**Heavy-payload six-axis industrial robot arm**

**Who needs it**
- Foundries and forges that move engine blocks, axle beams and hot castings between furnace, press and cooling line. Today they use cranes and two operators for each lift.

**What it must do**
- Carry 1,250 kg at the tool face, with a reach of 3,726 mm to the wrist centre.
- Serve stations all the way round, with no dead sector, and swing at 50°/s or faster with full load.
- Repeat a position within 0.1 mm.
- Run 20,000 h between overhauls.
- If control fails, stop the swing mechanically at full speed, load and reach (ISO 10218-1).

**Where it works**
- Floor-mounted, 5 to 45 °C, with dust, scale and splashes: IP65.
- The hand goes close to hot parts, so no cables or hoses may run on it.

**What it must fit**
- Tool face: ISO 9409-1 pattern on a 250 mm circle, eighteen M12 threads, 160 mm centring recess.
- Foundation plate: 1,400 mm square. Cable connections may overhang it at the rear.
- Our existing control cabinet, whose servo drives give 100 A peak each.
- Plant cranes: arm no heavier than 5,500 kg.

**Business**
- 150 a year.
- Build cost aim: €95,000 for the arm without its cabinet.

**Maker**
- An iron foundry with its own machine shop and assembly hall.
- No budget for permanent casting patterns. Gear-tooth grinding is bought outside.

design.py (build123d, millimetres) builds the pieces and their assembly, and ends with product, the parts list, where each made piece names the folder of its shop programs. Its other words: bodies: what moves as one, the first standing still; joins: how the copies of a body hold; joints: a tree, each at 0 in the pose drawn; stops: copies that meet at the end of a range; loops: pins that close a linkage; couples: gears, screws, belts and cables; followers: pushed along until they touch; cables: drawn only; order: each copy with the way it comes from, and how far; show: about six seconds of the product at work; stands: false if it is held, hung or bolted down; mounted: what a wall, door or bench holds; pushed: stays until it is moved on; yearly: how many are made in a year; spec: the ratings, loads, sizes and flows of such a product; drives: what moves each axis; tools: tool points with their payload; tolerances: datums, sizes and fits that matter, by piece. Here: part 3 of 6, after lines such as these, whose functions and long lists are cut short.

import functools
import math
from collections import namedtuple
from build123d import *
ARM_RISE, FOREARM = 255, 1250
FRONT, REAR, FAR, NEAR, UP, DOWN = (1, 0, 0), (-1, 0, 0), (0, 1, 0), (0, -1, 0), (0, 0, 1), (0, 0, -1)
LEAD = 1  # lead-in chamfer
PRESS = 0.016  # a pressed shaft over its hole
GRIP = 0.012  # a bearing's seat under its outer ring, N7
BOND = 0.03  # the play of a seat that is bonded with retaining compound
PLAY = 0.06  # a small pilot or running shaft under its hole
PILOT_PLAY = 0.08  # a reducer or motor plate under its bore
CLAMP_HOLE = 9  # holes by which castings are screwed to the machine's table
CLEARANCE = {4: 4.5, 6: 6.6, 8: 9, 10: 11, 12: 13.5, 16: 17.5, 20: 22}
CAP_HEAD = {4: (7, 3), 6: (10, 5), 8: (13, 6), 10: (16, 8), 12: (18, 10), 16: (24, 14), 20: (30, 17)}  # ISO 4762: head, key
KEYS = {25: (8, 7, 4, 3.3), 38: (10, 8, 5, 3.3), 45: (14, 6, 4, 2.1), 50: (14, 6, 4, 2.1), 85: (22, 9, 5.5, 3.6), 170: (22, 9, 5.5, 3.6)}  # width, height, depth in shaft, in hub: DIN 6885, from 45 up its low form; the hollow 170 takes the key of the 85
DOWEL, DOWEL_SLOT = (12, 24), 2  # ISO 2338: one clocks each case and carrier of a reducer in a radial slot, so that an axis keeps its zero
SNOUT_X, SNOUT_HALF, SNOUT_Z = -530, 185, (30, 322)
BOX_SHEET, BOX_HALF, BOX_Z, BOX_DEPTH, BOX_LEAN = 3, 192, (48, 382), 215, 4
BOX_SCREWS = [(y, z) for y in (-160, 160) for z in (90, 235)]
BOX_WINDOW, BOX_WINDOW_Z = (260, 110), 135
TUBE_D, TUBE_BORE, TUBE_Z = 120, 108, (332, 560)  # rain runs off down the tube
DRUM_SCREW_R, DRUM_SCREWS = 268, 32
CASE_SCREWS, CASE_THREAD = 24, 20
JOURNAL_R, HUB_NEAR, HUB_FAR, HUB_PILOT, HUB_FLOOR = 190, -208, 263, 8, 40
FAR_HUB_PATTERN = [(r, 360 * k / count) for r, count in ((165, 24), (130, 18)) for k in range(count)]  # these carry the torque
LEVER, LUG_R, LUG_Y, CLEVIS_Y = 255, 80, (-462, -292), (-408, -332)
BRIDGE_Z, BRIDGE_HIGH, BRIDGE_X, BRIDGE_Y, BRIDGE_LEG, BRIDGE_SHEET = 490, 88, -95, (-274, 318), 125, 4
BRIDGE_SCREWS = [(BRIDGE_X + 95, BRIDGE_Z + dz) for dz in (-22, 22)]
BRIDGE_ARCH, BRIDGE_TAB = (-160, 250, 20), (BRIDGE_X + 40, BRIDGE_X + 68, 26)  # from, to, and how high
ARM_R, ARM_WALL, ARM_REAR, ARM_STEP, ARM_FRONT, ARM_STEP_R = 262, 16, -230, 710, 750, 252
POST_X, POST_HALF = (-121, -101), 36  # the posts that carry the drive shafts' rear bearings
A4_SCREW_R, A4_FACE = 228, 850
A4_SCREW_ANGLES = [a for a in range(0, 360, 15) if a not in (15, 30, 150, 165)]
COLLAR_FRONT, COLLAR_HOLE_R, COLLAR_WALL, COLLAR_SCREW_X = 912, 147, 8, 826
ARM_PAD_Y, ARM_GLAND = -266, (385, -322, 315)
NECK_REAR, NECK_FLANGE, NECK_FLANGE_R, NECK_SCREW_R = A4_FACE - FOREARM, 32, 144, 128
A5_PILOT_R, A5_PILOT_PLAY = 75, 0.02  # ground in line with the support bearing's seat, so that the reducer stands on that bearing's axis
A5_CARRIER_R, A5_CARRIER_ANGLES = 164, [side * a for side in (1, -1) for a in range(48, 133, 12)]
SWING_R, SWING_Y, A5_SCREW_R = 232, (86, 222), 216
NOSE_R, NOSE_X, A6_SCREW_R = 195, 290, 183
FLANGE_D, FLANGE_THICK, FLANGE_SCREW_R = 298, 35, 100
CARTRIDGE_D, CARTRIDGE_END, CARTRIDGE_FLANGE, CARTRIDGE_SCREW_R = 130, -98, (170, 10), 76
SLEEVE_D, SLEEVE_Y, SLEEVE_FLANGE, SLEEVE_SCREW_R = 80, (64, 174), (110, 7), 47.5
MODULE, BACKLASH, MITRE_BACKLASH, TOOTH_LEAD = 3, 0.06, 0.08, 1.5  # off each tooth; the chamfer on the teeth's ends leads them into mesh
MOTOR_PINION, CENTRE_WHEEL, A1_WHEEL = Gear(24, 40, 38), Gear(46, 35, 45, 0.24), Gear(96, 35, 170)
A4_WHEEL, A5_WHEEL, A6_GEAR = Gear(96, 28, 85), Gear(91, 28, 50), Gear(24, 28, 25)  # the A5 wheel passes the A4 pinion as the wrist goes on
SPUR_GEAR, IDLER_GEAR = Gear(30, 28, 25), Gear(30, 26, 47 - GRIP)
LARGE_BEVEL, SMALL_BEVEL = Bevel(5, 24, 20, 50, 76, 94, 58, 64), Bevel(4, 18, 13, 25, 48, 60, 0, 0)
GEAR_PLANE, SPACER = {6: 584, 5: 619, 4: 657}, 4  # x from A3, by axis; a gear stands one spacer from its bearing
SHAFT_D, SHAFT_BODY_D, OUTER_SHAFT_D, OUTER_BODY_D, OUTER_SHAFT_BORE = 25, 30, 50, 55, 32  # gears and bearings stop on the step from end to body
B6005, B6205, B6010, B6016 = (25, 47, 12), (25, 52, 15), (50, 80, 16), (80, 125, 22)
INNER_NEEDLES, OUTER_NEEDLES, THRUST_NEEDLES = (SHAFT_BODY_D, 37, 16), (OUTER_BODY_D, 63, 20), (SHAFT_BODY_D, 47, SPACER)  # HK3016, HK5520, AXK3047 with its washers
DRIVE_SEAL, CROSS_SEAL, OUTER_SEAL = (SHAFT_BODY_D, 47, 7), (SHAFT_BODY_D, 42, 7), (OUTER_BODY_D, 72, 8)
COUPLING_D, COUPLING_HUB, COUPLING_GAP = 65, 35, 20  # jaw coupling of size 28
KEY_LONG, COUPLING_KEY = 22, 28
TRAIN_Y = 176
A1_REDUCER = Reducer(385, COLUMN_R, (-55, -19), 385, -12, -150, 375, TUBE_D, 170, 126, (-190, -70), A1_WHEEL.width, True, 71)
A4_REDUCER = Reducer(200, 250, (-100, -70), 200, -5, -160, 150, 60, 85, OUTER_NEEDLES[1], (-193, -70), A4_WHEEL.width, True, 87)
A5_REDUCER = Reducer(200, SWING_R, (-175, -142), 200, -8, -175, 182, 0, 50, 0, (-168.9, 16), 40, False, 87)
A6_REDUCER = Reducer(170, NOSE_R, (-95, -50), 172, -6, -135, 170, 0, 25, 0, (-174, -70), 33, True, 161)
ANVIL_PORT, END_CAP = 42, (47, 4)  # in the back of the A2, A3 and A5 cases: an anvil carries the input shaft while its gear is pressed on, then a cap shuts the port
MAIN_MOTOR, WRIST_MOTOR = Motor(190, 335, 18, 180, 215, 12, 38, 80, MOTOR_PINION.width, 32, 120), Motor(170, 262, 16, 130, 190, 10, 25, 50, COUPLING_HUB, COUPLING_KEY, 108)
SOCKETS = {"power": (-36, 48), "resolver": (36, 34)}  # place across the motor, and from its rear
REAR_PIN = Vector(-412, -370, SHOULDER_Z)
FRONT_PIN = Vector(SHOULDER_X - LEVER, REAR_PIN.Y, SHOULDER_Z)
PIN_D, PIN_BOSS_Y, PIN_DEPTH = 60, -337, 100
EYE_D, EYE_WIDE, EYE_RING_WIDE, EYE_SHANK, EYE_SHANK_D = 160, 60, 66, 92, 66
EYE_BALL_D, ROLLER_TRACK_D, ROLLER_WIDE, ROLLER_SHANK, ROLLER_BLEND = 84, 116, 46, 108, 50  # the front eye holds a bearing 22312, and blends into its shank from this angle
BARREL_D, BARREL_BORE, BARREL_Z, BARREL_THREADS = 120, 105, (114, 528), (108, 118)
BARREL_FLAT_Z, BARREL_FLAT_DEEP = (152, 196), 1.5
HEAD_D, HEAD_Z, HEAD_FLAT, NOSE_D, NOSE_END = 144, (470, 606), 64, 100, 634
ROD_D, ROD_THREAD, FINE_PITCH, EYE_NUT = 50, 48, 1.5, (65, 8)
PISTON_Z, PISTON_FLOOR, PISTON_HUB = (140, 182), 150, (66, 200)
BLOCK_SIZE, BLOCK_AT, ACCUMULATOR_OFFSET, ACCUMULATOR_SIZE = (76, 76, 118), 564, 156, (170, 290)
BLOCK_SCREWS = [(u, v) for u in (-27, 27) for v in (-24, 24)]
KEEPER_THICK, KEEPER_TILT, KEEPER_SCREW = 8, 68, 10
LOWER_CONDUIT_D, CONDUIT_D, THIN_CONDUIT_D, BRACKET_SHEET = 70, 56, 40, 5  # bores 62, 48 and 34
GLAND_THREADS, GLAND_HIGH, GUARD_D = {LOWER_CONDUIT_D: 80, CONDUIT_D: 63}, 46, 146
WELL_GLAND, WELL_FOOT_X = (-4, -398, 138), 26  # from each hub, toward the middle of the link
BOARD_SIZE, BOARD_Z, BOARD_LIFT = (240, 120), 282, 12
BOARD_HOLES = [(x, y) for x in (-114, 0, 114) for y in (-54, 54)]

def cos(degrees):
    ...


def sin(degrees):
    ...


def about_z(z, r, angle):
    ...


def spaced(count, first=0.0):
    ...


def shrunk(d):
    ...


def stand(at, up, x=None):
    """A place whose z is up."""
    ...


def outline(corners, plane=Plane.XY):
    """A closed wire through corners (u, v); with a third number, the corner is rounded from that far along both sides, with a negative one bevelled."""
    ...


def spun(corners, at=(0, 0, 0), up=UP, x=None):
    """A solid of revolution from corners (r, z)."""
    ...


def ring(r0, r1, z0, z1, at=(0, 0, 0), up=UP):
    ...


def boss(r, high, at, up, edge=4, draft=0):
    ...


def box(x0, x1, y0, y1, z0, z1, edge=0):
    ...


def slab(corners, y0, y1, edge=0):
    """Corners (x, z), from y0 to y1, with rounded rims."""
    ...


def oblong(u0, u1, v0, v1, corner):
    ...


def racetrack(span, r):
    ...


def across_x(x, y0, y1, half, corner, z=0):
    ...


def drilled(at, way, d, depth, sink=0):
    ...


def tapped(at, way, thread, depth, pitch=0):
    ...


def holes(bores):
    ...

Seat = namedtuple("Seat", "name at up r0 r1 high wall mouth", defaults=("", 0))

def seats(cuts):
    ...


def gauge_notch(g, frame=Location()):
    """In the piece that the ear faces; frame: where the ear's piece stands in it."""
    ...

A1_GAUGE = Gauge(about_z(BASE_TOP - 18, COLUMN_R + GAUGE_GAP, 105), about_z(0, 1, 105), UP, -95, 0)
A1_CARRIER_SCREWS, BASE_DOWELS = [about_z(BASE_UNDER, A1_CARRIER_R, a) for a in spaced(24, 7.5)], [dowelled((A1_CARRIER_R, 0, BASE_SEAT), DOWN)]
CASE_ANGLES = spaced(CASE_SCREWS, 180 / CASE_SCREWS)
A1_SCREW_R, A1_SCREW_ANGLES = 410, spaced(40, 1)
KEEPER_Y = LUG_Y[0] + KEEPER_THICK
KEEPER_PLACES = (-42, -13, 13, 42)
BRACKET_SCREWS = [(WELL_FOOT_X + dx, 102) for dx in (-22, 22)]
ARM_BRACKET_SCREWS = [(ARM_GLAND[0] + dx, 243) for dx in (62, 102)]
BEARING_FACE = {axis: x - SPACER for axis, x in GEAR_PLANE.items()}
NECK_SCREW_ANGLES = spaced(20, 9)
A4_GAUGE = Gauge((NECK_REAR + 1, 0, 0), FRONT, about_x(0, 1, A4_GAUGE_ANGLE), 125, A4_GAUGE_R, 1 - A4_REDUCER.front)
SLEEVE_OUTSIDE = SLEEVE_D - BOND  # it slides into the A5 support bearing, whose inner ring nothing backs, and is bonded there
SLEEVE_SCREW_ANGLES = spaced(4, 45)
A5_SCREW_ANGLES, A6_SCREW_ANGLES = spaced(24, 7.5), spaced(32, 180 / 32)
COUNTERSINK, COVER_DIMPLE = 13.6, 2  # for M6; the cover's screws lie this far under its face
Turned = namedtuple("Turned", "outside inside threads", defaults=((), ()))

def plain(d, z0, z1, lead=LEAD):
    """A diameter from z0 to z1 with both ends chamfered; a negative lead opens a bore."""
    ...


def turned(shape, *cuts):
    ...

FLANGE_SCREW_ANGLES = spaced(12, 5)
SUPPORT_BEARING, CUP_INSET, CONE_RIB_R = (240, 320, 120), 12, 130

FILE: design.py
# ================================================================ gears and shafts
def involute(a):
    return math.tan(a) - a

def flank(teeth, backlash):
    """Points (radius, angle from the tooth's middle) up the root fillet that the hob's rounded tip leaves, and on up the 20 degree involute."""
    pitch, a, tip = MODULE * teeth / 2, math.radians(20), 0.2 * MODULE
    deep = 1.25 * MODULE - tip
    aside = math.pi * MODULE / 4 + backlash / 2 - deep * math.tan(a) - tip / math.cos(a)
    root = []
    for slope in (0, 20, 40, 55, 65, 70):
        rolled = deep * math.tan(math.radians(slope))
        x, y = rolled + tip * sin(slope), pitch - deep - tip * cos(slope)
        root.append((math.hypot(x, y), 180 / teeth - math.degrees(math.atan2(x, y) - (rolled - aside) / pitch)))
    low, half = root[-1][0], (math.pi * MODULE / 2 - backlash) / (2 * pitch) + involute(a)
    return root, [root[-1], *[(r, math.degrees(half - involute(math.acos(pitch * math.cos(a) / r)))) for r in (low + (pitch + MODULE - low) * f for f in (0.2, 0.55, 1))]]


def toothed(teeth, backlash):
    """The outline of a spur gear, with a tooth on x."""
    curves, edges = flank(teeth, backlash), []
    for middle in spaced(teeth):
        rise, fall = [[[about_z(0, r, middle + side * a) for r, a in curve] for curve in curves] for side in (-1, 1)]
        edges += [*map(Edge.make_spline, rise + fall), Edge.make_line(rise[1][-1], fall[1][-1]), Edge.make_line(fall[0][0], rise[0][0].rotate(Axis.Z, 360 / teeth))]
    return Face(Wire(edges))


def hub_keyway(bore_d, z0, z1):
    wide, _, _, deep = KEYS[bore_d]
    return box(0, bore_d / 2 + deep, -wide / 2, wide / 2, z0 - 1, z1 + 1)


def gear_blank(gear):
    return Turned(plain(MODULE * (gear.teeth + 2), 0, gear.width, TOOTH_LEAD), plain(shrunk(gear.bore), 0, gear.width, -LEAD))


def gear_holes(gear):
    """The large wheels are lightened; the spur gear, which covers a sleeve's screws, has two threads for a puller."""
    if gear == SPUR_GEAR:
        return [tapped(about_z(gear.width, 28, a), DOWN, 8, gear.width + 3) for a in spaced(2, 90)]
    return [drilled(about_z(gear.width, 88, a), DOWN, 44, gear.width + 1) for a in spaced(8, 22.5)] if gear.teeth > 90 and gear.bore < 100 else []


def spur_gear(gear):
    blank = gear_blank(gear)
    (low_r, _), (tip_r, _) = blank.outside[:2]
    with BuildPart() as wheel:
        extrude(toothed(gear.teeth, gear.backlash), gear.width, dir=UP)
        add([spun([(low_r - 1, z - way), (tip_r + 1, z - way), (tip_r + 1, z + way * (TOOTH_LEAD + 1))]) for z, way in ((0, 1), (gear.width, -1))], mode=Mode.SUBTRACT)
        keyway = [hub_keyway(gear.bore, 0, gear.width)] if gear.bore in KEYS else []
        add([spun([(0, 0), *blank.inside, (0, gear.width)]), *keyway, *holes(gear_holes(gear))], mode=Mode.SUBTRACT)
    return wheel.part


def make_motor_pinion():
    return spur_gear(MOTOR_PINION)


def make_centre_wheel():
    return spur_gear(CENTRE_WHEEL)


def make_a1_wheel():
    return spur_gear(A1_WHEEL)


def make_a4_wheel():
    return spur_gear(A4_WHEEL)


def make_a5_wheel():
    return spur_gear(A5_WHEEL)


def make_a6_gear():
    return spur_gear(A6_GEAR)


def make_spur_gear():
    return spur_gear(SPUR_GEAR)


def make_idler_gear():
    return spur_gear(IDLER_GEAR)


def on_cone(bevel, height, scale=1.0):
    """A point (r, z) of a mitre gear, from its apex: height above the pitch cone at the heel, scaled toward the toe."""
    pitch = bevel.module * bevel.teeth / 2
    return ((pitch + height * sin(45)) * scale, (pitch - height * sin(45)) * scale)


def toe_scale(bevel):
    return 1 - bevel.face / (bevel.module * bevel.teeth / 2 / sin(45))


def bevel_blank(bevel):
    toe, m, r = toe_scale(bevel), bevel.module, shrunk(bevel.bore) / 2
    dish, back = on_cone(bevel, -1.5 * m, toe), on_cone(bevel, -1.7 * m)
    recess = [(bevel.recess_d / 2, dish[1]), (bevel.recess_d / 2, bevel.recess_to)] if bevel.recess_d else []
    return Turned([on_cone(bevel, m, toe), on_cone(bevel, m), back, (bevel.hub / 2, back[1]), (bevel.hub / 2, bevel.end - LEAD), (bevel.hub / 2 - LEAD, bevel.end)],
                  [on_cone(bevel, m, toe), dish, *recess, (r, bevel.recess_to or dish[1]), (r, bevel.end - LEAD), (r + LEAD, bevel.end)])


def bevel_gap(bevel):
    """Half a tooth gap at the heel, as (across, height above the pitch cone): the root's corner, then three points of the flank's arc."""
    m, teeth = bevel.module, bevel.teeth / sin(45)
    pitch, a = m * teeth / 2, math.radians(20)
    half = (math.pi * m / 2 + MITRE_BACKLASH) / (2 * pitch) - involute(a)
    flank_at = lambda h: (turn := half + involute(math.acos(min(1, pitch * math.cos(a) / (pitch + h))))) and ((pitch + h) * math.sin(turn), (pitch + h) * math.cos(turn) - pitch)
    low, middle, high = flank_at(-0.7 * m), flank_at(0.2 * m), flank_at(1.25 * m)
    return [(low[0] - 0.04 * m, -1.25 * m), low, middle, high]


def mitre_gear(bevel):
    """Straight teeth that taper to the apex; a tooth lies on x."""
    def section(scale):
        sides = [[Vector(on_cone(bevel, h, scale)[0], side * across * scale, on_cone(bevel, h, scale)[1]) for across, h in bevel_gap(bevel)] for side in (1, -1)]
        return Wire([Edge.make_line(sides[0][0], sides[1][0]), Edge.make_line(sides[0][3], sides[1][3]), *[e for s in sides for e in (Edge.make_line(s[0], s[1]), Edge.make_three_point_arc(*s[1:]))]])

    gap, blank = Solid.make_loft([section(toe_scale(bevel) - 0.03), section(1.03)], ruled=True), bevel_blank(bevel)
    with BuildPart() as gear:
        add(spun([*blank.outside, *blank.inside[:0:-1]]))
        add([*[Rot(0, 0, a) * gap for a in spaced(bevel.teeth, 180 / bevel.teeth)], hub_keyway(bevel.bore, 0, bevel.end)], mode=Mode.SUBTRACT)
    return gear.part


def make_large_mitre_gear():
    return mitre_gear(LARGE_BEVEL)


def make_small_mitre_gear():
    return mitre_gear(SMALL_BEVEL)


def key_shape(shaft_d, long=KEY_LONG):
    """A round-ended DIN 6885 key as it lies in its shaft, on x, about z = 0."""
    wide, high, deep, _ = KEYS[shaft_d]
    return stand((shaft_d / 2 - deep, 0, 0), FRONT, UP) * Solid.extrude(racetrack(long - wide, wide / 2), Vector(0, 0, high))


def keyways(shaft_d, places, longs=(KEY_LONG, KEY_LONG)):
    return [Pos(0, 0, z) * key_shape(shaft_d, long) for z, long in zip(places, longs)]


# A shaft lies along z from 0; its keys are given by their middles.
DRIVE_KEYS_LONG = (COUPLING_KEY, KEY_LONG)
DRIVE_SHAFT_FROM = ARM_REAR + WRIST_MOTOR.shaft_long + COUPLING_GAP


def stepped(long, z0, z1, d=SHAFT_D, body_d=SHAFT_BODY_D):
    """The outside of a shaft with two ends at press size and a body from z0 to z1, whose chamfers lead it into seals and needles."""
    ends = plain(d + PRESS, 0, long)
    return [*ends[:2], (ends[1][0], z0), *plain(body_d, z0, z1, LEAD / 2), (ends[1][0], z1), *ends[2:]]


def drive_shaft_sizes(axis):
    long = GEAR_PLANE[axis] + SPUR_GEAR.width - DRIVE_SHAFT_FROM
    return Turned(stepped(long, POST_X[0] + B6005[2] - DRIVE_SHAFT_FROM, BEARING_FACE[axis] - B6205[2] - DRIVE_SHAFT_FROM)), (COUPLING_HUB / 2, long - SPUR_GEAR.width / 2)


def drive_shaft(axis):
    shape, keys = drive_shaft_sizes(axis)
    return turned(shape, *keyways(SHAFT_D, keys, DRIVE_KEYS_LONG))


def make_a4_drive_shaft():
    return drive_shaft(4)


def make_a5_drive_shaft():
    return drive_shaft(5)


def make_a6_drive_shaft():
    return drive_shaft(6)


def seat_mouth(d, z, way):
    """The lead-in of a bore that opens at z and runs on that way."""
    return [(d / 2 + LEAD / 2, z), (d / 2, z + way * LEAD / 2)][::way]


def seat_floor(d, through_d, z, way):
    return [(d / 2, z), (through_d / 2, z)][::way]


# The outer wrist shaft runs in a ball bearing behind its mitre gear, which locates it, and in needles in the A4 input.
# The inner one runs in needles at both ends of the outer, between two thrust bearings; so the wrist goes onto the arm without a fit but its pilot.
# A ring outside each thrust bearing is ground to suit the measured shafts: the front one sets the small mitre gear's cone distance, the rear one an end float of 0.05 to 0.1.
THRUST_RING = (SHAFT_BODY_D + 0.1, THRUST_NEEDLES[1], 3)
CROSS_FROM = 31  # a shaft ends this far from its small mitre gear's apex
INNER_LONG, OUTER_LONG = FOREARM - CROSS_FROM - GEAR_PLANE[6], FOREARM - SMALL_BEVEL.end - THRUST_RING[2] - SPACER - GEAR_PLANE[5]
INNER_BODY = (A6_GEAR.width, FOREARM - SMALL_BEVEL.end - GEAR_PLANE[6])
INNER_SHAFT, INNER_KEYS = Turned(stepped(INNER_LONG, *INNER_BODY)), (A6_GEAR.width / 2, INNER_LONG - 15)
WIDE_SPACER = 10
OUTER_BEARING_X = FOREARM - LARGE_BEVEL.end - WIDE_SPACER - B6010[2]
OUTER_BODY, NEEDLE_D, NEEDLE_LONG = (A5_WHEEL.width, OUTER_BEARING_X - GEAR_PLANE[5]), *INNER_NEEDLES[1:]
OUTER_SHAFT = Turned(stepped(OUTER_LONG, *OUTER_BODY, OUTER_SHAFT_D, OUTER_BODY_D),
                     [*seat_mouth(NEEDLE_D, 0, 1), *seat_floor(NEEDLE_D, OUTER_SHAFT_BORE, NEEDLE_LONG + 1, 1), *seat_floor(NEEDLE_D, OUTER_SHAFT_BORE, OUTER_LONG - NEEDLE_LONG - 1, -1), *seat_mouth(NEEDLE_D, OUTER_LONG, -1)])
OUTER_KEYS = (A5_WHEEL.width / 2, OUTER_LONG - 15)
SLEEVE_LONG = SLEEVE_Y[1] - SLEEVE_Y[0]
CROSS_LONG = TRAIN_Y + SPUR_GEAR.width - CROSS_FROM
CROSS_SHAFT, CROSS_KEYS = Turned(stepped(CROSS_LONG, SLEEVE_Y[0] + B6005[2] - CROSS_FROM, SLEEVE_Y[1] - B6005[2] - CROSS_FROM)), (15, CROSS_LONG - 14)
IDLER_PIN_IN = 34
IDLER_PIN = Turned(stepped(IDLER_PIN_IN + 29, IDLER_PIN_IN, IDLER_PIN_IN + 3))
SLEEVE_SEAT_D, SLEEVE_BORE, SLEEVE_NECK = B6005[1] - GRIP, 38, SLEEVE_LONG - SLEEVE_FLANGE[1]
BEARING_SLEEVE = Turned([*plain(SLEEVE_OUTSIDE, 0, SLEEVE_LONG)[:2], (SLEEVE_OUTSIDE / 2, SLEEVE_NECK), (SLEEVE_FLANGE[0] / 2, SLEEVE_NECK), (SLEEVE_FLANGE[0] / 2, SLEEVE_LONG)],
                        [*seat_mouth(SLEEVE_SEAT_D, 0, 1), (SLEEVE_SEAT_D / 2, B6005[2]), *seat_mouth(CROSS_SEAL[1], B6005[2], 1), *seat_floor(CROSS_SEAL[1], SLEEVE_BORE, B6005[2] + CROSS_SEAL[2] + 2, 1),
                         *seat_floor(SLEEVE_SEAT_D, SLEEVE_BORE, SLEEVE_LONG - B6005[2], -1), *seat_mouth(SLEEVE_SEAT_D, SLEEVE_LONG, -1)])
SLEEVE_HOLES = [*[drilled(about_z(SLEEVE_LONG, SLEEVE_SCREW_R, a), DOWN, CLEARANCE[6], SLEEVE_FLANGE[1] + 1, COUNTERSINK) for a in SLEEVE_SCREW_ANGLES],
                *[tapped(about_z(SLEEVE_LONG, SLEEVE_SCREW_R, a), DOWN, 6, SLEEVE_FLANGE[1] + 2) for a in spaced(2)]]  # two threads jack the sleeve out
CARTRIDGE_LONG, CARTRIDGE_BORE, CARTRIDGE_SEAT = CARTRIDGE_END - NECK_REAR, 68, OUTER_BEARING_X - A4_FACE
CIRCLIP, CIRCLIP_GROOVE = (B6010[1], 2.5), (83.5, CARTRIDGE_SEAT + B6010[2], CARTRIDGE_SEAT + B6010[2] + 2.65)  # DIN 472


def grooved(d, floor_d, z0, z1):
    return [(d / 2, z0), (floor_d / 2, z0), (floor_d / 2, z1), (d / 2, z1)]


CARTRIDGE = Turned([*plain(CARTRIDGE_FLANGE[0] - PLAY, -CARTRIDGE_FLANGE[1], 0)[:2], ((CARTRIDGE_FLANGE[0] - PLAY) / 2, 0), ((CARTRIDGE_D - PLAY) / 2, 0), *plain(CARTRIDGE_D - PLAY, 0, CARTRIDGE_LONG)[2:]],
                   [*seat_mouth(OUTER_SEAL[1], -CARTRIDGE_FLANGE[1], 1), *seat_floor(OUTER_SEAL[1], CARTRIDGE_BORE, OUTER_SEAL[2] - CARTRIDGE_FLANGE[1], 1),
                    *seat_floor(B6010[1] - GRIP, CARTRIDGE_BORE, CARTRIDGE_SEAT, -1), *grooved(B6010[1] - GRIP, *CIRCLIP_GROOVE), *seat_mouth(B6010[1] - GRIP, CARTRIDGE_LONG, -1)])
CARTRIDGE_HOLES = [drilled(about_z(-CARTRIDGE_FLANGE[1], CARTRIDGE_SCREW_R, a), UP, CLEARANCE[6], CARTRIDGE_FLANGE[1] + 1) for a in spaced(4, 45)]
TUBE_LONG = TUBE_Z[1] - TUBE_Z[0]
CABLE_TUBE = Turned(plain(TUBE_D - BOND, 0, TUBE_LONG), plain(TUBE_BORE, 0, TUBE_LONG, -2))


def make_inner_wrist_shaft():
    return turned(INNER_SHAFT, *keyways(SHAFT_D, INNER_KEYS))


def make_outer_wrist_shaft():
    return turned(OUTER_SHAFT, *keyways(OUTER_SHAFT_D, OUTER_KEYS))


def make_cross_shaft():
    return turned(CROSS_SHAFT, *keyways(SHAFT_D, CROSS_KEYS))


def make_idler_pin():
    return turned(IDLER_PIN)


def make_bearing_sleeve():
    return turned(BEARING_SLEEVE, *holes(SLEEVE_HOLES))


def make_shaft_cartridge():
    return turned(CARTRIDGE, *holes(CARTRIDGE_HOLES))


def make_cable_tube():
    return turned(CABLE_TUBE)


# ================================================================ counterbalancer
# Oil on the rod's side of the piston works against the nitrogen in two accumulators of 4 l, charged to 130 bar: 145 bar and 97 kN with the links upright, 205 bar and 34 kN m about A2 with the links level.
# Piston and rod run on guide tapes, and the eyes are spherical, so that no side load comes on the seals. The threads of piston, plug and head are tightened to their shoulders and locked with adhesive.
# The pull never lets go, so grease would not get between sliding faces: the front eye, which turns with the links, runs on spherical rollers, and the rear one, which only rocks, on PTFE fabric.
# The rear eye is then turned until its pin lies square to the blocks, and each eye is locked by its nut. The rear eye's flank, against its boss, stops the cylinder's roll.
BALANCER_LONG = (FRONT_PIN - REAR_PIN).length
EYE_DEEP, EYE_SETTING, RELIEF, RELIEF_R = 38, 1, 5, 2
EYE_NIPPLE = tapped((0, -EYE_D / 2, 0), FAR, 8, 9, 1)._replace(d=4, depth=(EYE_D - ROLLER_TRACK_D) / 2 + 2)
PORT_RING, BARREL_RING, STEM_RING = (12, 2.5), (119, 3), (ROD_D, 2.5)  # O-rings
FITTING_SEAL, VESSEL_SEAL, SPOT_FACE = (14.7, 22, 1.5), (27.7, 36, 2), 0.5  # bonded seals for M14 and M27
SEAL_LAND, GUIDE_GAP, TAPE_THICK = BARREL_RING[0], 0.4, 1.5
# Grooves as d, from, to
PISTON_GROOVE, ROD_GROOVE, WIPER_GROOVE, HEAD_GROOVE, STEM_GROOVE = (BARREL_BORE - 15.5, 158, 164.3), (ROD_D + 10, 608, 616), (ROD_D + 8, 625, 630), (SEAL_LAND + 4.8, 474, 478.1), (ROD_D + 3.9, 192, 195.4)
PISTON_TAPES = [(BARREL_BORE - 2 * TAPE_THICK, z, z + 8.2) for z in (147, 168)]
ROD_TAPES = [(ROD_D + 2 * TAPE_THICK, z, z + 10.2) for z in (577, 592)]


def male(d, tip, shoulder):
    """A fine thread from its tip to its shoulder, low end first."""
    way, deep = math.copysign(1, shoulder - tip), 0.8 * FINE_PITCH
    corners = [(d / 2 - deep, tip), (d / 2, tip + way * deep), (d / 2, shoulder)]
    return corners if way > 0 else corners[::-1]


def male_thread(d, tip, shoulder):
    return True, d, FINE_PITCH, tip, shoulder - math.copysign(RELIEF, shoulder - tip)


def relief_root(d, pitch, tip, end):
    """The deepest point (r, z) of the relief after a male thread."""
    return d / 2 - 0.8 * pitch, end + math.copysign(RELIEF - RELIEF_R - 0.2, end - tip)


def reliefs(shape):
    return [Pos(0, 0, z) * Solid.make_torus(r + RELIEF_R, RELIEF_R) for is_male, *sizes in shape.threads if is_male for r, z in [relief_root(*sizes)]]


PLUG_END, OIL_ROOM_R, OIL_ROOM_END = BARREL_Z[0] + 22, PISTON_HUB[0] / 2 + 3, BLOCK_AT + 8
PISTON_D, ROD_BORE = BARREL_BORE - GUIDE_GAP, ROD_D + GUIDE_GAP
EYE_SHANKS = (EYE_SHANK, ROLLER_SHANK)
EYE_STUD, ROLLER_STUD = [(end - EYE_DEEP, end + EYE_NUT[1] + EYE_SETTING + RELIEF) for end in EYE_SHANKS]  # tip and shoulder, from the eye's pin
EYE_THREAD, ROLLER_THREAD = [tapped((end, 0, 0), REAR, ROD_THREAD, EYE_DEEP + 4, FINE_PITCH) for end in EYE_SHANKS]
BARREL_PLUG = Turned([*male(ROD_THREAD, *EYE_STUD), (BARREL_D / 2, EYE_STUD[1]), (BARREL_D / 2, BARREL_Z[0]), *male(BARREL_THREADS[0], PLUG_END, BARREL_Z[0])], (),
                     [male_thread(ROD_THREAD, *EYE_STUD), male_thread(BARREL_THREADS[0], PLUG_END, BARREL_Z[0])])
BARREL_NECK = BARREL_Z[1] - 38
BARREL = Turned([*plain(BARREL_D, BARREL_Z[0], BARREL_NECK)[:2], (BARREL_D / 2, HEAD_Z[0] - 1), ((SEAL_LAND - PLAY) / 2, HEAD_Z[0] - 1), ((SEAL_LAND - PLAY) / 2, BARREL_NECK - 2),
                 *male(BARREL_THREADS[1], BARREL_Z[1], BARREL_NECK)],
                [*seat_mouth(BARREL_THREADS[0], BARREL_Z[0], 1), (BARREL_THREADS[0] / 2, PLUG_END - 2), (BARREL_THREADS[0] / 2 + 0.5, PLUG_END - 2), (BARREL_THREADS[0] / 2 + 0.5, PLUG_END + 2), (BARREL_BORE / 2, PLUG_END + 2),
                 (BARREL_BORE / 2, BARREL_Z[1] - 1.5), (BARREL_BORE / 2 + 1, BARREL_Z[1])],
                [(False, BARREL_THREADS[0], FINE_PITCH, BARREL_Z[0], PLUG_END - 2), male_thread(BARREL_THREADS[1], BARREL_Z[1], BARREL_NECK)])
BREATHER = tapped((BARREL_D / 2, 0, PLUG_END + 5), REAR, 8, 10, 1)
CYLINDER_HEAD = Turned([*plain(HEAD_D, *HEAD_Z), (NOSE_D / 2, HEAD_Z[1]), *plain(NOSE_D, HEAD_Z[1], NOSE_END)[2:]],
                       [*plain(SEAL_LAND, *HEAD_Z, -LEAD / 2)[:2], *grooved(SEAL_LAND, *HEAD_GROOVE), (SEAL_LAND / 2, BARREL_NECK + 1), (BARREL_THREADS[1] / 2, BARREL_NECK + 1), (BARREL_THREADS[1] / 2, BARREL_Z[1] - RELIEF), (BARREL_THREADS[1] / 2 + 0.5, BARREL_Z[1] - RELIEF),
                        (BARREL_THREADS[1] / 2 + 0.5, BARREL_Z[1]), (OIL_ROOM_R, BARREL_Z[1]), (OIL_ROOM_R, OIL_ROOM_END), (ROD_BORE / 2, OIL_ROOM_END),
                        *[corner for groove in (*ROD_TAPES, ROD_GROOVE, WIPER_GROOVE) for corner in grooved(ROD_BORE, *groove)], *seat_mouth(ROD_BORE, NOSE_END, -1)],
                       [(False, BARREL_THREADS[1], FINE_PITCH, BARREL_NECK + 1, BARREL_Z[1] - RELIEF)])
HEAD_FLAT_LONG = BLOCK_SIZE[0] + 4
HEAD_HOLES = [b for side in (1, -1) for b in (drilled((side * HEAD_FLAT, 0, BLOCK_AT), (-side, 0, 0), 10, HEAD_FLAT - OIL_ROOM_R + 3), *[tapped((side * HEAD_FLAT, v, BLOCK_AT + u), (-side, 0, 0), 8, 14) for u, v in BLOCK_SCREWS])]
# The rod's end is tightened against the piston's floor; the piston's hub seals on the rod, and the floor is vented to the breather
ROD_FROM, ROD_END, PISTON_VENT = PISTON_HUB[1] - 11, BALANCER_LONG - ROLLER_STUD[1], 22
PISTON_RELIEF = (ROD_THREAD + 1, PISTON_FLOOR, PISTON_FLOOR + 4)
PISTON = Turned([*plain(PISTON_D, *PISTON_Z)[:2], *[corner for groove in (PISTON_TAPES[0], PISTON_GROOVE, PISTON_TAPES[1]) for corner in grooved(PISTON_D, *groove)], *plain(PISTON_D, *PISTON_Z)[2:],
                 (PISTON_HUB[0] / 2, PISTON_Z[1]), *plain(PISTON_HUB[0], PISTON_Z[1], PISTON_HUB[1])[2:]],
                [(PISTON_VENT / 2, PISTON_Z[0]), (PISTON_VENT / 2, PISTON_FLOOR), *grooved(ROD_THREAD, *PISTON_RELIEF)[1:], *seat_floor(ROD_D, ROD_THREAD, ROD_FROM - RELIEF, -1), *grooved(ROD_D, *STEM_GROOVE),
                 *seat_mouth(ROD_D, PISTON_HUB[1], -1)],
                [(False, ROD_THREAD, FINE_PITCH, ROD_FROM - RELIEF, PISTON_RELIEF[2])])
ROD_THREADS = [(ROD_THREAD, PISTON_FLOOR, ROD_FROM), (ROD_THREAD, BALANCER_LONG - ROLLER_STUD[0], ROD_END)]
PISTON_ROD = Turned([*male(*ROD_THREADS[0]), *plain(ROD_D - PLAY, ROD_FROM, ROD_END, 2 * LEAD)[1:3], *male(*ROD_THREADS[1])], (), [male_thread(*sizes) for sizes in ROD_THREADS])
REAR_PIVOT = Turned(plain(PIN_D + 2 * PRESS, -PIN_DEPTH - EYE_RING_WIDE, 0))
FRONT_PIVOT = Turned(plain(PIN_D - PLAY / 2, KEEPER_Y - LUG_Y[1], 0))
PIN_HOLES = [tapped((x, 0, 0), DOWN, KEEPER_SCREW, 20) for x in KEEPER_PLACES[1:3]]
# Every port has a milled face for its seal: the block's end, or a spot face in its side
BLOCK_PORT_Z, PORT_FACE = 54, BLOCK_SIZE[0] / 2 - SPOT_FACE
BLOCK_PORTS = [tapped(at, way, 14, 13, 1.5) for at, way in (((0, 0, BLOCK_SIZE[2]), DOWN), ((PORT_FACE, 0, BLOCK_PORT_Z), REAR), ((0, PORT_FACE, BLOCK_PORT_Z), NEAR))]
ACCUMULATOR_PORT = tapped((-PORT_FACE, 0, ACCUMULATOR_OFFSET - HEAD_FLAT), FRONT, 27, 18, 2)
SPOT_FACES = [Seat("spot face", port.at, -port.way, 0, seal[1] / 2 + 1.5, SPOT_FACE, "outer") for ports, seal in ((BLOCK_PORTS[1:], FITTING_SEAL), ([ACCUMULATOR_PORT], VESSEL_SEAL)) for port in ports]
BLOCK_HOLES = [*[drilled((u, v, z), way, 9.5, BLOCK_SIZE[2] / 2 + 1) for z, way in ((BLOCK_SIZE[2], DOWN), (0, UP)) for u, v in BLOCK_SCREWS], drilled((0, 0, 0), UP, 10, BLOCK_SIZE[2]), ACCUMULATOR_PORT, *BLOCK_PORTS,
               *[drilled(p.at, p.way, 8, PORT_FACE) for p in (ACCUMULATOR_PORT, *BLOCK_PORTS[1:])]]
PORT_RING_SEAT = Seat("O-ring seat", Vector(0, 0, 2), Vector(DOWN), 0, PORT_RING[0] / 2 + PORT_RING[1], 2, "outer")


def make_barrel_plug():
    return turned(BARREL_PLUG, *reliefs(BARREL_PLUG))


def make_barrel():
    return turned(BARREL, *reliefs(BARREL), box(BARREL_D / 2 - BARREL_FLAT_DEEP, BARREL_D, -BARREL_D, BARREL_D, *BARREL_FLAT_Z), *holes([BREATHER]))


def make_cylinder_head():
    flats = [box(*sorted((side * HEAD_FLAT, side * HEAD_D)), -HEAD_D, HEAD_D, BLOCK_AT - HEAD_FLAT_LONG / 2, BLOCK_AT + HEAD_FLAT_LONG / 2) for side in (1, -1)]
    return turned(CYLINDER_HEAD, *flats, *holes(HEAD_HOLES))


def make_piston():
    return turned(PISTON)


def make_piston_rod():
    return turned(PISTON_ROD, *reliefs(PISTON_ROD))


def make_rear_pin():
    return turned(REAR_PIVOT, *holes(PIN_HOLES))


def make_front_pin():
    return turned(FRONT_PIVOT, *holes(PIN_HOLES))


def make_accumulator_block():
    with BuildPart() as block:
        Box(*BLOCK_SIZE, align=(Align.CENTER, Align.CENTER, Align.MIN))
        add(seats([PORT_RING_SEAT, *SPOT_FACES]) + holes(BLOCK_HOLES), mode=Mode.SUBTRACT)
    return block.part


REAR_KEEPER_D, FRONT_KEEPER = 72, (70, 21)


def keeper(shape, places):
    with BuildPart() as plate:
        with BuildSketch():
            add(shape)
            with Locations([(x, 0) for x in places]):
                Circle(CLEARANCE[KEEPER_SCREW] / 2, mode=Mode.SUBTRACT)
        extrude(amount=KEEPER_THICK)
    return plate.part


def make_rear_keeper():
    return keeper(Face(Wire.make_circle(REAR_KEEPER_D / 2)), KEEPER_PLACES[1:3])


def make_front_keeper():
    return keeper(racetrack(*FRONT_KEEPER), KEEPER_PLACES)


# ================================================================ sheet metal
def bent(path, thick, plane, wide):
    """Sheet whose middle follows the path (u, v) in the plane, bent at an inside radius of one thickness, and wide along the plane's normal."""
    points, sides = [Vector(*p) for p in path], ([], [])
    ways = [(b - a).normalized() for a, b in zip(points, points[1:])]
    for k, p in enumerate(points):
        before, after = ways[max(k - 1, 0)], ways[min(k, len(ways) - 1)]
        turn = math.atan2(before.cross(after).Z, before.dot(after))
        left = Vector(-(before + after).Y, (before + after).X).normalized() * (thick / 2 / math.cos(turn / 2))
        for side, corners in zip((1, -1), sides):
            corner, radius = p + left * side, thick * (1 if side * turn > 0 else 2)
            corners.append((corner.X, corner.Y, radius * math.tan(abs(turn) / 2)))
    return Solid.extrude(Face(outline(sides[0] + sides[1][::-1], plane)), plane.z_dir * wide)


def sheet_piece(sheet, cuts, keep=None):
    with BuildPart() as piece:
        add(sheet)
        if keep:
            add(keep, mode=Mode.INTERSECT)
        add(cuts, mode=Mode.SUBTRACT)
    return piece.part


def punched(at, way, d):
    return ring(0, d / 2, -8, 8, at, way)


# The hood's frame: x across, y down its leaning back, z inward from the back's inner face.
HOOD = Plane((SNOUT_X - BOX_DEPTH, 0, BOX_Z[1]), x_dir=NEAR, z_dir=(cos(BOX_LEAN), 0, -sin(BOX_LEAN)))
HOOD_LONG, BOX_LIP = (BOX_Z[1] - BOX_Z[0]) / cos(BOX_LEAN), 38
HOOD_SCREWS = [(u, v) for u in (-150, 150) for v in (26, HOOD_LONG - 26)]
MOTOR_SOCKETS, MOTOR_SOCKET_CUTOUT, MOTOR_SOCKET_HOLES = [(u, 200) for u in (-135, -70, -5, 60)], (35, 112), [(u, v) for u in (-16, 16) for v in (-65, 65)]  # Han 24B
DATA_SOCKET, DATA_SOCKET_D = (135, 200), 25
STANDOFF_HOLE, CLINCH_HOLE = 7.1, 8.7
STANDOFFS = [(-x, BOARD_Z + y) for x, y in BOARD_HOLES]


def on_hood(u, v, w=0):
    return HOOD.from_local_coords((u, v, w))


def box_path():
    half, wall = BOX_SHEET / 2, SNOUT_X - BOX_SHEET / 2
    lips = [on_hood(0, v, half) for v in (BOX_LIP, HOOD_LONG - BOX_LIP)]
    lean = lambda z: lips[0].X - (lips[0].Z - z) * math.tan(math.radians(BOX_LEAN))
    top, bottom = BOX_Z[1] - half, BOX_Z[0] + half
    return [(lips[0].X, lips[0].Z), (lean(top), top), (wall, top), (wall, bottom), (lean(bottom), bottom), (lips[1].X, lips[1].Z)]


def make_connector_box():
    window = Solid.extrude(Face(across_x(SNOUT_X + 5, -BOX_WINDOW[0] / 2, BOX_WINDOW[0] / 2, BOX_WINDOW[1] / 2, 20, BOX_WINDOW_Z)), Vector(-15, 0, 0))
    return sheet_piece(bent(box_path(), BOX_SHEET, Plane.XZ.offset(-BOX_HALF), 2 * BOX_HALF),
                       [window, *[punched((SNOUT_X, y, z), FRONT, CLEARANCE[8]) for y, z in BOX_SCREWS], *[punched((SNOUT_X, y, z), FRONT, STANDOFF_HOLE) for y, z in STANDOFFS], *[punched(on_hood(u, v), HOOD.z_dir, CLINCH_HOLE) for u, v in HOOD_SCREWS]])


HOOD_GAP, FOAM_THICK, FOAM_WIDE = 3.5, 5, 15
HOOD_SIDE = BOX_HALF + HOOD_GAP + BOX_SHEET / 2
HOOD_PATH = [(-HOOD_SIDE, 320), (-HOOD_SIDE, -BOX_SHEET / 2), (HOOD_SIDE, -BOX_SHEET / 2), (HOOD_SIDE, 320)]
SOCKET_SCREWS = [(u + du, v + dv) for u, v in MOTOR_SOCKETS for du, dv in MOTOR_SOCKET_HOLES]


def make_box_hood():
    across = Plane(on_hood(0, HOOD_LONG + 40), x_dir=HOOD.x_dir, z_dir=-HOOD.y_dir)
    w, h = MOTOR_SOCKET_CUTOUT
    cutouts = [HOOD.location * Solid.extrude(Face(outline(oblong(u - w / 2, u + w / 2, v - h / 2, v + h / 2, 3), Plane.XY.offset(-8))), Vector(0, 0, 16)) for u, v in MOTOR_SOCKETS]
    return sheet_piece(bent(HOOD_PATH, BOX_SHEET, across, HOOD_LONG + 80),
                       [*cutouts, punched(on_hood(*DATA_SOCKET), HOOD.z_dir, DATA_SOCKET_D), *[punched(on_hood(u, v), HOOD.z_dir, CLEARANCE[d]) for d, places in ((6, HOOD_SCREWS), (4, SOCKET_SCREWS)) for u, v in places]],
                       box(-900, SNOUT_X - 1, -300, 300, *BOX_Z))


BRIDGE_PATH = [(BRIDGE_X + BRIDGE_LEG, BRIDGE_Y[0] + BRIDGE_SHEET / 2), (BRIDGE_X, BRIDGE_Y[0] + BRIDGE_SHEET / 2), (BRIDGE_X, BRIDGE_Y[1] - BRIDGE_SHEET / 2), (BRIDGE_X + BRIDGE_LEG, BRIDGE_Y[1] - BRIDGE_SHEET / 2)]


def make_cable_bridge():
    """Its lower edge is arched, and a tab stands on the far leg."""
    (y0, y1, rise), (x0, x1, tab), low, top = BRIDGE_ARCH, BRIDGE_TAB, BRIDGE_Z - BRIDGE_HIGH / 2, BRIDGE_Z + BRIDGE_HIGH / 2
    arch = Solid.extrude(Face(outline([(y0, low - 1), (y0, low), ((y0 + y1) / 2, low + rise), (y1, low), (y1, low - 1)], Plane.YZ.offset(BRIDGE_X - 10))), Vector(20, 0, 0))
    with BuildPart() as bridge:
        add([bent(BRIDGE_PATH, BRIDGE_SHEET, Plane.XY.offset(low), BRIDGE_HIGH), slab([(x0, top), (x1, top), (x1, top + tab, 10), (x0, top + tab, 10)], BRIDGE_Y[1] - BRIDGE_SHEET, BRIDGE_Y[1])])
        add([arch, *[punched((x, y, z), FAR, CLEARANCE[8]) for x, z in BRIDGE_SCREWS for y in BRIDGE_Y]], mode=Mode.SUBTRACT)
    return bridge.part


# The lower and the upper bracket stand on their hubs' floors at y = 0.
WELL_FLOOR, WELL_FOOT_WIDE, WELL_STEP, GLAND_RIM = HUB_NEAR - HUB_FLOOR, 80, -70, 12
WELL_REACH = WELL_GLAND[1] - WELL_FLOOR


def well_bracket_sizes(conduit_d, way):
    """Its path, the gland's thread, the radius of its end round the gland, and its edges: the head's, and the foot's two."""
    r, z = GLAND_THREADS[conduit_d] / 2 + GLAND_RIM, way * (WELL_GLAND[2] - BRACKET_SHEET / 2)
    return [(-BRACKET_SHEET / 2, way * 84), (-BRACKET_SHEET / 2, z), (WELL_REACH - r, z)], GLAND_THREADS[conduit_d], r, (WELL_GLAND[0] - r, WELL_FOOT_X - WELL_FOOT_WIDE / 2, WELL_FOOT_X + WELL_FOOT_WIDE / 2)

def well_bracket(conduit_d, way):
    """way: 1 in the lower well, -1 in the upper."""
    path, thread_d, r, (x0, x1, x2) = well_bracket_sizes(conduit_d, way)
    plan = [(x1, 5), (x1, WELL_STEP), (x0, WELL_STEP), (x0, WELL_REACH - r, r - GLAND_RIM), (x2, WELL_REACH - r, r - GLAND_RIM), (x2, 5)]
    return sheet_piece(bent(path, BRACKET_SHEET, Plane.YZ.offset(x0 - 1), x2 - x0 + 2), [punched((WELL_GLAND[0], WELL_REACH, path[-1][1]), UP, thread_d), *[punched((x, 0, way * z), FAR, CLEARANCE[8]) for x, z in BRACKET_SCREWS]],
                       Solid.extrude(Face(outline(plan, Plane.XY.offset(-200))), Vector(0, 0, 400)))


def make_lower_bracket():
    return well_bracket(LOWER_CONDUIT_D, 1)


def make_upper_bracket():
    return well_bracket(CONDUIT_D, -1)


ARM_BRACKET_Z, ARM_FOOT_TOP, ARM_NOTCH_X, ARM_BRACKET_END, ARM_BRACKET_CORNERS = (222, 360), 266, ARM_GLAND[0] + 36, ARM_GLAND[1] - 44, (40, 40)
ARM_BRACKET_PATH = [(ARM_GLAND[0] + 122, ARM_PAD_Y - BRACKET_SHEET / 2), (ARM_GLAND[0] + BRACKET_SHEET / 2, ARM_PAD_Y - BRACKET_SHEET / 2), (ARM_GLAND[0] + BRACKET_SHEET / 2, ARM_BRACKET_END)]


def make_arm_bracket():
    (low, high), (r0, r1) = ARM_BRACKET_Z, ARM_BRACKET_CORNERS
    end_view = Solid.extrude(Face(outline([(-200, low), (ARM_BRACKET_END, low, r0), (ARM_BRACKET_END, high, r1), (-200, high)], Plane.YZ.offset(ARM_GLAND[0] - 5))), Vector(140, 0, 0))
    return sheet_piece(bent(ARM_BRACKET_PATH, BRACKET_SHEET, Plane.XY.offset(low - 1), high - low + 2),
                       [box(ARM_NOTCH_X, ARM_NOTCH_X + 100, -280, -250, ARM_FOOT_TOP, 400), punched(ARM_GLAND, FRONT, GLAND_THREADS[CONDUIT_D]), *[punched((u, ARM_PAD_Y, v), FAR, CLEARANCE[8]) for u, v in ARM_BRACKET_SCREWS]], end_view)


BOARD_THICK = 2.4


def make_resolver_board():
    with BuildPart() as board:
        with BuildSketch():
            Rectangle(*BOARD_SIZE)
            with Locations(BOARD_HOLES):
                Circle(4.3 / 2, mode=Mode.SUBTRACT)
        extrude(amount=BOARD_THICK)
    return board.part


# ================================================================ bought parts
def bought(solids, cuts=()):
    with BuildPart() as part:
        add(solids)
        if cuts:
            add(list(cuts), mode=Mode.SUBTRACT)
    return part.part


def hexagon(across, z0, z1):
    return Solid.extrude(Face(outline([tuple(about_z(0, across / 2 / cos(30), a))[:2] for a in spaced(6)], Plane.XY.offset(z0))), Vector(0, 0, z1 - z0))


def shank(d, long):
    return [(0, -long), (d / 2 - 0.6, -long), (d / 2, 0.6 - long)]


def make_cap_screw(d, long):
    head, key = CAP_HEAD[d]
    return bought(spun([*shank(d, long), (d / 2, 0), (head / 2, 0), (head / 2, 0.9 * d), (head / 2 - 0.09 * d, d), (0, d)]), [hexagon(key, 0.45 * d, d + 1)])


def make_hexagon_screw(d, long):
    return bought([spun([*shank(d, long), (d / 2, 0), (0, 0)]), hexagon(CAP_HEAD[d][0], 0, 0.66 * d)])


def make_countersunk_screw(d, long):
    return bought(spun([*shank(d, long), (d / 2, -0.62 * d), (1.12 * d, 0), (0, 0)]), [hexagon(4, -2.6, 1)])


def make_fitting(d, long, across, high, cap=0):
    """A plug, or with a cap a test coupling or gauge cartridge."""
    return bought([spun([*shank(d, long), (d / 2, 0), (0, 0)]), hexagon(across, 0, high), *([boss(0.46 * across, cap, (0, 0, high), UP, 2)] if cap else [])])


def make_ring(d, outside, wide):
    return bought(ring(d / 2, outside / 2, 0, wide))


def make_needles(d, outside, wide):
    return make_ring(d + PLAY, outside + 2 * PRESS, wide)


def make_thrust_bearing(d, outside, wide):
    return bought(ring(d / 2 + PLAY, outside / 2, BOND, wide - BOND))


def make_circlip(d, thick):
    """As it sits in its groove."""
    return bought(ring(d / 2 - 5, CIRCLIP_GROOVE[0] / 2, 0, thick), [box(0, d, -6, 6, -1, thick + 1)])


def make_dowel(d, long):
    return turned(Turned(plain(d, 0, long, d / 10)))


def sectors(r0, r1, z0, z1, wide, angles):
    return [Rot(0, 0, a - wide / 2) * Solid.revolve(Face(outline([(r0, z0), (r1, z0), (r1, z1), (r0, z1)], Plane.XZ)), wide, Axis.Z) for a in angles]


def make_coupling_hub():
    """With four jaws; its shaft ends where they begin."""
    body = spun([*plain(COUPLING_D, 0, COUPLING_HUB)[:2], (COUPLING_D / 2, COUPLING_HUB), *plain(shrunk(SHAFT_D), 0, COUPLING_HUB, -LEAD / 2)[::-1]])
    return bought([body, *sectors(18, COUPLING_D / 2 - 0.5, COUPLING_HUB - 1, COUPLING_HUB + COUPLING_GAP - 2.5, 30, spaced(4, 22.5))], [hub_keyway(SHAFT_D, 0, COUPLING_HUB)])


def make_coupling_spider():
    """Its legs are a little wider than the gaps between the jaws; their nubs keep it off the hubs."""
    return bought([ring(10, 17.5, 2.5, COUPLING_GAP - 2.5), *sectors(17, COUPLING_D / 2 - 1, 2.5, COUPLING_GAP - 2.5, 15.4, spaced(8)), *[ring(0, 2, 0.1, COUPLING_GAP - 0.1, about_z(0, 26, a)) for a in spaced(8)]])


def make_flush_plug():
    return bought(spun([*shank(14, 10), (7, 0), (0, 0)]), [hexagon(7, -5, 1)])


def make_bearing(d, outside, wide):
    """Its inner ring with the raceway, and its outer ring with the row of balls."""
    def race(gap):
        r, deep, half = d / 2 + 0.16 * (outside - d) + gap, 0.05 * (outside - d), 0.25 * wide - gap
        return [(r, 0), (r, wide / 2 - half), (r - deep, wide / 2 - half), (r - deep, wide / 2 + half), (r, wide / 2 + half), (r, wide)]

    return bought(spun([(d / 2, 0), *race(0), (d / 2, wide)])), bought(spun([(outside / 2, 0), *race(0.05), (outside / 2, wide)]))


def make_tapered_pair(d, outside, wide):
    """Both cones with their spacer, and both cups with their spacer and the two rows of rollers."""
    def race(gap):
        large, small = CONE_RIB_R + 8 + gap, CONE_RIB_R + gap
        return [(large, CUP_INSET), (small, wide / 2 - CUP_INSET), (small, wide / 2 + CUP_INSET), (large, wide - CUP_INSET)]

    return (bought(spun([(d / 2, 0), (CONE_RIB_R + 8, 0), *race(0), (CONE_RIB_R + 8, wide), (d / 2, wide)])),
            bought(spun([(outside / 2, CUP_INSET), *race(0.05), (outside / 2, wide - CUP_INSET)])))


def make_shaft_seal(d, outside, wide):
    """As moulded: its rim is 0.3 over the seat, its lip 0.8 under the shaft."""
    return bought(spun([(d / 2 + 1.5, 0), (outside / 2 + 0.15, 0), (outside / 2 + 0.15, wide), (d / 2 + 1.5, wide), (d / 2 - 0.4, 0.4 * wide)]))


def make_end_cap(d, wide):
    """A steel cup in rubber, as moulded: its rim is 0.3 over the seat."""
    r = d / 2 + 0.15
    return bought(spun([(0, 0), (r, 0), (r, wide, -LEAD / 2), (r - 2, wide), (r - 2, 1.5), (0, 1.5)]))


def make_sealing_plug():
    """As set, with its serrations bitten into the hole."""
    return bought(ring(0, CLAMP_HOLE / 2 + 0.04, -10, 0))


def make_edge_seal():
    """A foam strip round the inside of each side of the hood; the box's edge presses into it."""
    (z0, z1), x, wide = BOX_Z, SNOUT_X - 1, FOAM_WIDE
    rear = lambda z: (HOOD.origin.X + BOX_SHEET - (z1 - z) * math.tan(math.radians(BOX_LEAN)), z)
    return bought(slab([rear(z1), (x, z1), (x, z0), rear(z0), rear(z0 + wide), (x - wide, z0 + wide), (x - wide, z1 - wide), rear(z1 - wide)], 0, FOAM_THICK))


def make_socket_nut():
    return bought([hexagon(7, 0, 3.2), ring(0, 3.2, 3, 5)], [ring(0, 2, -1, 6)])


def make_o_ring(d, cord):
    return bought(Solid.make_torus((d + cord) / 2, cord / 2))


def make_key(shaft_d, long=KEY_LONG):
    return bought(key_shape(shaft_d, long))


def threads(bores):
    return [{"male": False, "d": b.thread, "pitch": b.pitch, "from": tuple(b.at), "to": tuple(b.at + b.way * b.threaded)} for b in bores if b.thread]


def thread(male, d, pitch, z0, z1):
    return {"male": male, "d": d, "pitch": pitch, "from": (0, 0, z0), "to": (0, 0, z1)}


def input_key(unit, key_long=KEY_LONG):
    """Where the key lies on a reducer's input."""
    return unit.input_z[0] + key_long / 2 + 2 if unit.rear_input else unit.input_z[1] - key_long / 2 - 2


def make_reducer(unit, case_holes, carrier_holes, slots, key_long=0, extra=(), hollow=()):
    """Case with its pin ring, output carrier, and shouldered input shaft of a cycloidal reducer. The input comes with a key of this length; with none, the key goes in after a spacer ring."""
    inside, shaft = unit.body - 22, unit.input_d / 2 + 3
    rear = unit.back + (22 if unit.rear_input else 8)
    third = (unit.front - rear) / 3
    pins = (rear + third, rear + 2 * third)
    cap_r, cap_seat = END_CAP[0] / 2, unit.back + END_CAP[1]
    port = [(ANVIL_PORT / 2, unit.back + 6), (ANVIL_PORT / 2, cap_seat), (cap_r, cap_seat), (cap_r, unit.back + LEAD / 2), (cap_r + LEAD / 2, unit.back)]
    wall = [(inside, unit.back + 6), (shaft + 0.05, unit.back + 6), (shaft + 0.05, unit.back)] if unit.rear_input else [(inside, unit.back + 6), *port]
    body, out = unit.body - PILOT_PLAY / 2, unit.output_r - PILOT_PLAY / 2
    front = [(unit.front_r, unit.flange[1]), (unit.front_r, unit.front)] if unit.flange[0] > unit.back else [(body, unit.flange[1]), (body, unit.front + LEAD), (body - LEAD, unit.front)]
    back = [(body - LEAD, unit.back), (body, unit.back + LEAD), (body, unit.flange[0])] if unit.flange[0] > unit.back else []
    case = bought(spun([*back, (unit.flange_r, unit.flange[0]), (unit.flange_r, unit.flange[1]), *front, (inside, unit.front), (inside, pins[1]), (inside - 10, pins[1]), (inside - 10, pins[0]), (inside, pins[0]), *wall]), [*holes(case_holes), slots[0]])
    z0, z1 = unit.input_z
    room = [(shaft + 1, rear), (shaft + 1, z1 + 2), (unit.bore / 2, z1 + 2), (unit.bore / 2, 0)] if unit.rear_input else [(shaft + 8, rear), (shaft + 8, z0 + 20.1), (shaft + 0.05, z0 + 20.1), (shaft + 0.05, 0)]
    spool = inside - 0.05
    carrier = bought([spun([(out - LEAD, 0), (out, -LEAD), (out, unit.front + 1), (spool, unit.front + 1), (spool, pins[1] + 0.05), (spool - 10, pins[1] + 0.05), (spool - 10, pins[0] - 0.05), (spool, pins[0] - 0.05), (spool, rear), *room]), *extra], [*holes(carrier_holes), slots[1], *hollow])
    collar = ring(shaft - 1, shaft + 4, unit.back + 6.1, unit.back + 16) if unit.rear_input else ring(0, shaft + 7, z0, z0 + 20)
    end, way = (z0, 1) if unit.rear_input else (z1, -1)
    seat, shoulder = (unit.input_d + PRESS) / 2, end + way * unit.seat
    profile = [(unit.input_bore / 2, end), (seat - LEAD, end), (seat, end + way * LEAD), (seat, shoulder), (shaft, shoulder), (shaft, z0 + z1 - end), (unit.input_bore / 2, z0 + z1 - end)]
    key = keyways(unit.input_d, [input_key(unit, key_long or KEY_LONG)], [key_long or KEY_LONG])
    return case, carrier, bought([spun(profile), collar, *key]) if key_long else bought([spun(profile), collar], key)


def dowel_slot(frame, holder, k):
    """The room for the free half of a piece's dowel, in the reducer that stands so. It is long toward the axis: the pilot centres, the dowel only clocks."""
    pin = frame.inverse() * DOWELS[holder + "-1"][k]
    with BuildPart() as slot:
        with BuildSketch(Plane(pin.position, (pin.position.X, pin.position.Y, 0), pin.z_axis.direction)):
            SlotCenterToCenter(DOWEL_SLOT, DOWEL[0] + PLAY)
        extrude(amount=DOWEL[1] / 2 + 1)
    return slot.part


def flange_holes(unit, r, angles, thread):
    return [drilled(about_z(unit.flange[0], r, a), UP, CLEARANCE[thread], unit.flange[1] - unit.flange[0] + 1) for a in angles]


A1_CARRIER_HOLES = [tapped((p.X, p.Y, 0), DOWN, 20, 36) for p in A1_CARRIER_SCREWS]
MAIN_CARRIER_HOLES = [tapped(about_z(0, r, a), DOWN, 20, 36) for r, a in FAR_HUB_PATTERN]
A4_CARRIER_HOLES = [tapped(about_z(0, NECK_SCREW_R, a), DOWN, 16, 30) for a in NECK_SCREW_ANGLES]
A4_COLLAR_HOLES = [tapped((side * A4_REDUCER.front_r, 0, COLLAR_SCREW_X - A4_FACE), (-side, 0, 0), 16, 19)._replace(depth=20) for side in (1, -1)]
A5_CARRIER_HOLES = [tapped(about_z(0, A5_CARRIER_R, a), DOWN, 16, 30) for a in A5_CARRIER_ANGLES]
FLANGE_SCREW_SEAT = -110


def make_a1_reducer():
    slots = dowel_slot(AT_A1, "Rotating column", 0), dowel_slot(AT_A1, "Base", 0)
    return make_reducer(A1_REDUCER, [*flange_holes(A1_REDUCER, A1_SCREW_R, [-a for a in A1_SCREW_ANGLES], 16), gauge_notch(A1_GAUGE, AT_A1.inverse())], A1_CARRIER_HOLES, slots, 32)


def make_main_reducer(unit):
    slots = dowel_slot(MAIN_REDUCERS[0], "Rotating column", 1), dowel_slot(MAIN_REDUCERS[0], "Far link", 0)
    return make_reducer(unit, flange_holes(unit, DRUM_SCREW_R, CASE_ANGLES, CASE_THREAD), MAIN_CARRIER_HOLES, slots, 32)


def make_a4_reducer():
    slots = dowel_slot(AT_A4, "Arm housing", 1), dowel_slot(AT_A4, "Wrist body", 0)
    return make_reducer(A4_REDUCER, [*flange_holes(A4_REDUCER, A4_SCREW_R, A4_SCREW_ANGLES, 16), *A4_COLLAR_HOLES, gauge_notch(A4_GAUGE, AT_A4.inverse() * AT_WRIST)],
                        A4_CARRIER_HOLES, slots, 25, hollow=[ring(0, CARTRIDGE_FLANGE[0] / 2, -20, 1)])


def make_a5_reducer():
    slots = dowel_slot(AT_A5, "Swing housing", 0), dowel_slot(AT_A5, "Wrist body", 1)
    return make_reducer(A5_REDUCER, flange_holes(A5_REDUCER, A5_SCREW_R, A5_SCREW_ANGLES, 12), A5_CARRIER_HOLES, slots, extra=[ring(66, A5_PILOT_R - A5_PILOT_PLAY / 2, -1, 5)], hollow=[ring(0, 66, -26, 6)])


def make_a6_reducer():
    """It shares the oil of the A6 mitre pair, through the holes by which the flange's screws go in."""
    slots = dowel_slot(AT_A6, "Swing housing", 1), dowel_slot(AT_A6, "Tool flange", 0)
    places = [about_z(0, FLANGE_SCREW_R, a) for a in FLANGE_SCREW_ANGLES]
    access = [drilled(p + Vector(0, 0, A6_REDUCER.back - 1), UP, 26, 8) for p in places]
    through = [drilled(p + Vector(0, 0, FLANGE_SCREW_SEAT), UP, CLEARANCE[16], 1 - FLANGE_SCREW_SEAT) for p in places]
    rim = spun([(FLANGE_D / 2 + PLAY / 2, -2), (A6_REDUCER.output_r - 1, -2), (A6_REDUCER.output_r - 1, 17, 4), (FLANGE_D / 2 + PLAY / 2, 17)])
    marks = [drilled((0, r, z), NEAR, 2, 1.5, 4) for r, z in ((A6_REDUCER.front_r, -10), (A6_REDUCER.output_r - 1, 6))]  # in line when A6 is at zero
    return make_reducer(A6_REDUCER, [*flange_holes(A6_REDUCER, A6_SCREW_R, A6_SCREW_ANGLES, 10), *access, marks[0]], [*through, marks[1]], slots, extra=[rim],
                        hollow=[ring(0, 13, A6_REDUCER.back, FLANGE_SCREW_SEAT, p) for p in places])


SOCKET_HIGH = 16


def plug_name(motor, kind):
    return "Resolver plug" if kind == "resolver" else "Main power plug" if motor == MAIN_MOTOR else "Wrist power plug"


def socket_place(motor, kind):
    across, along = SOCKETS[kind]
    return stand((motor.side / 2, across, along - motor.length), FRONT, UP)
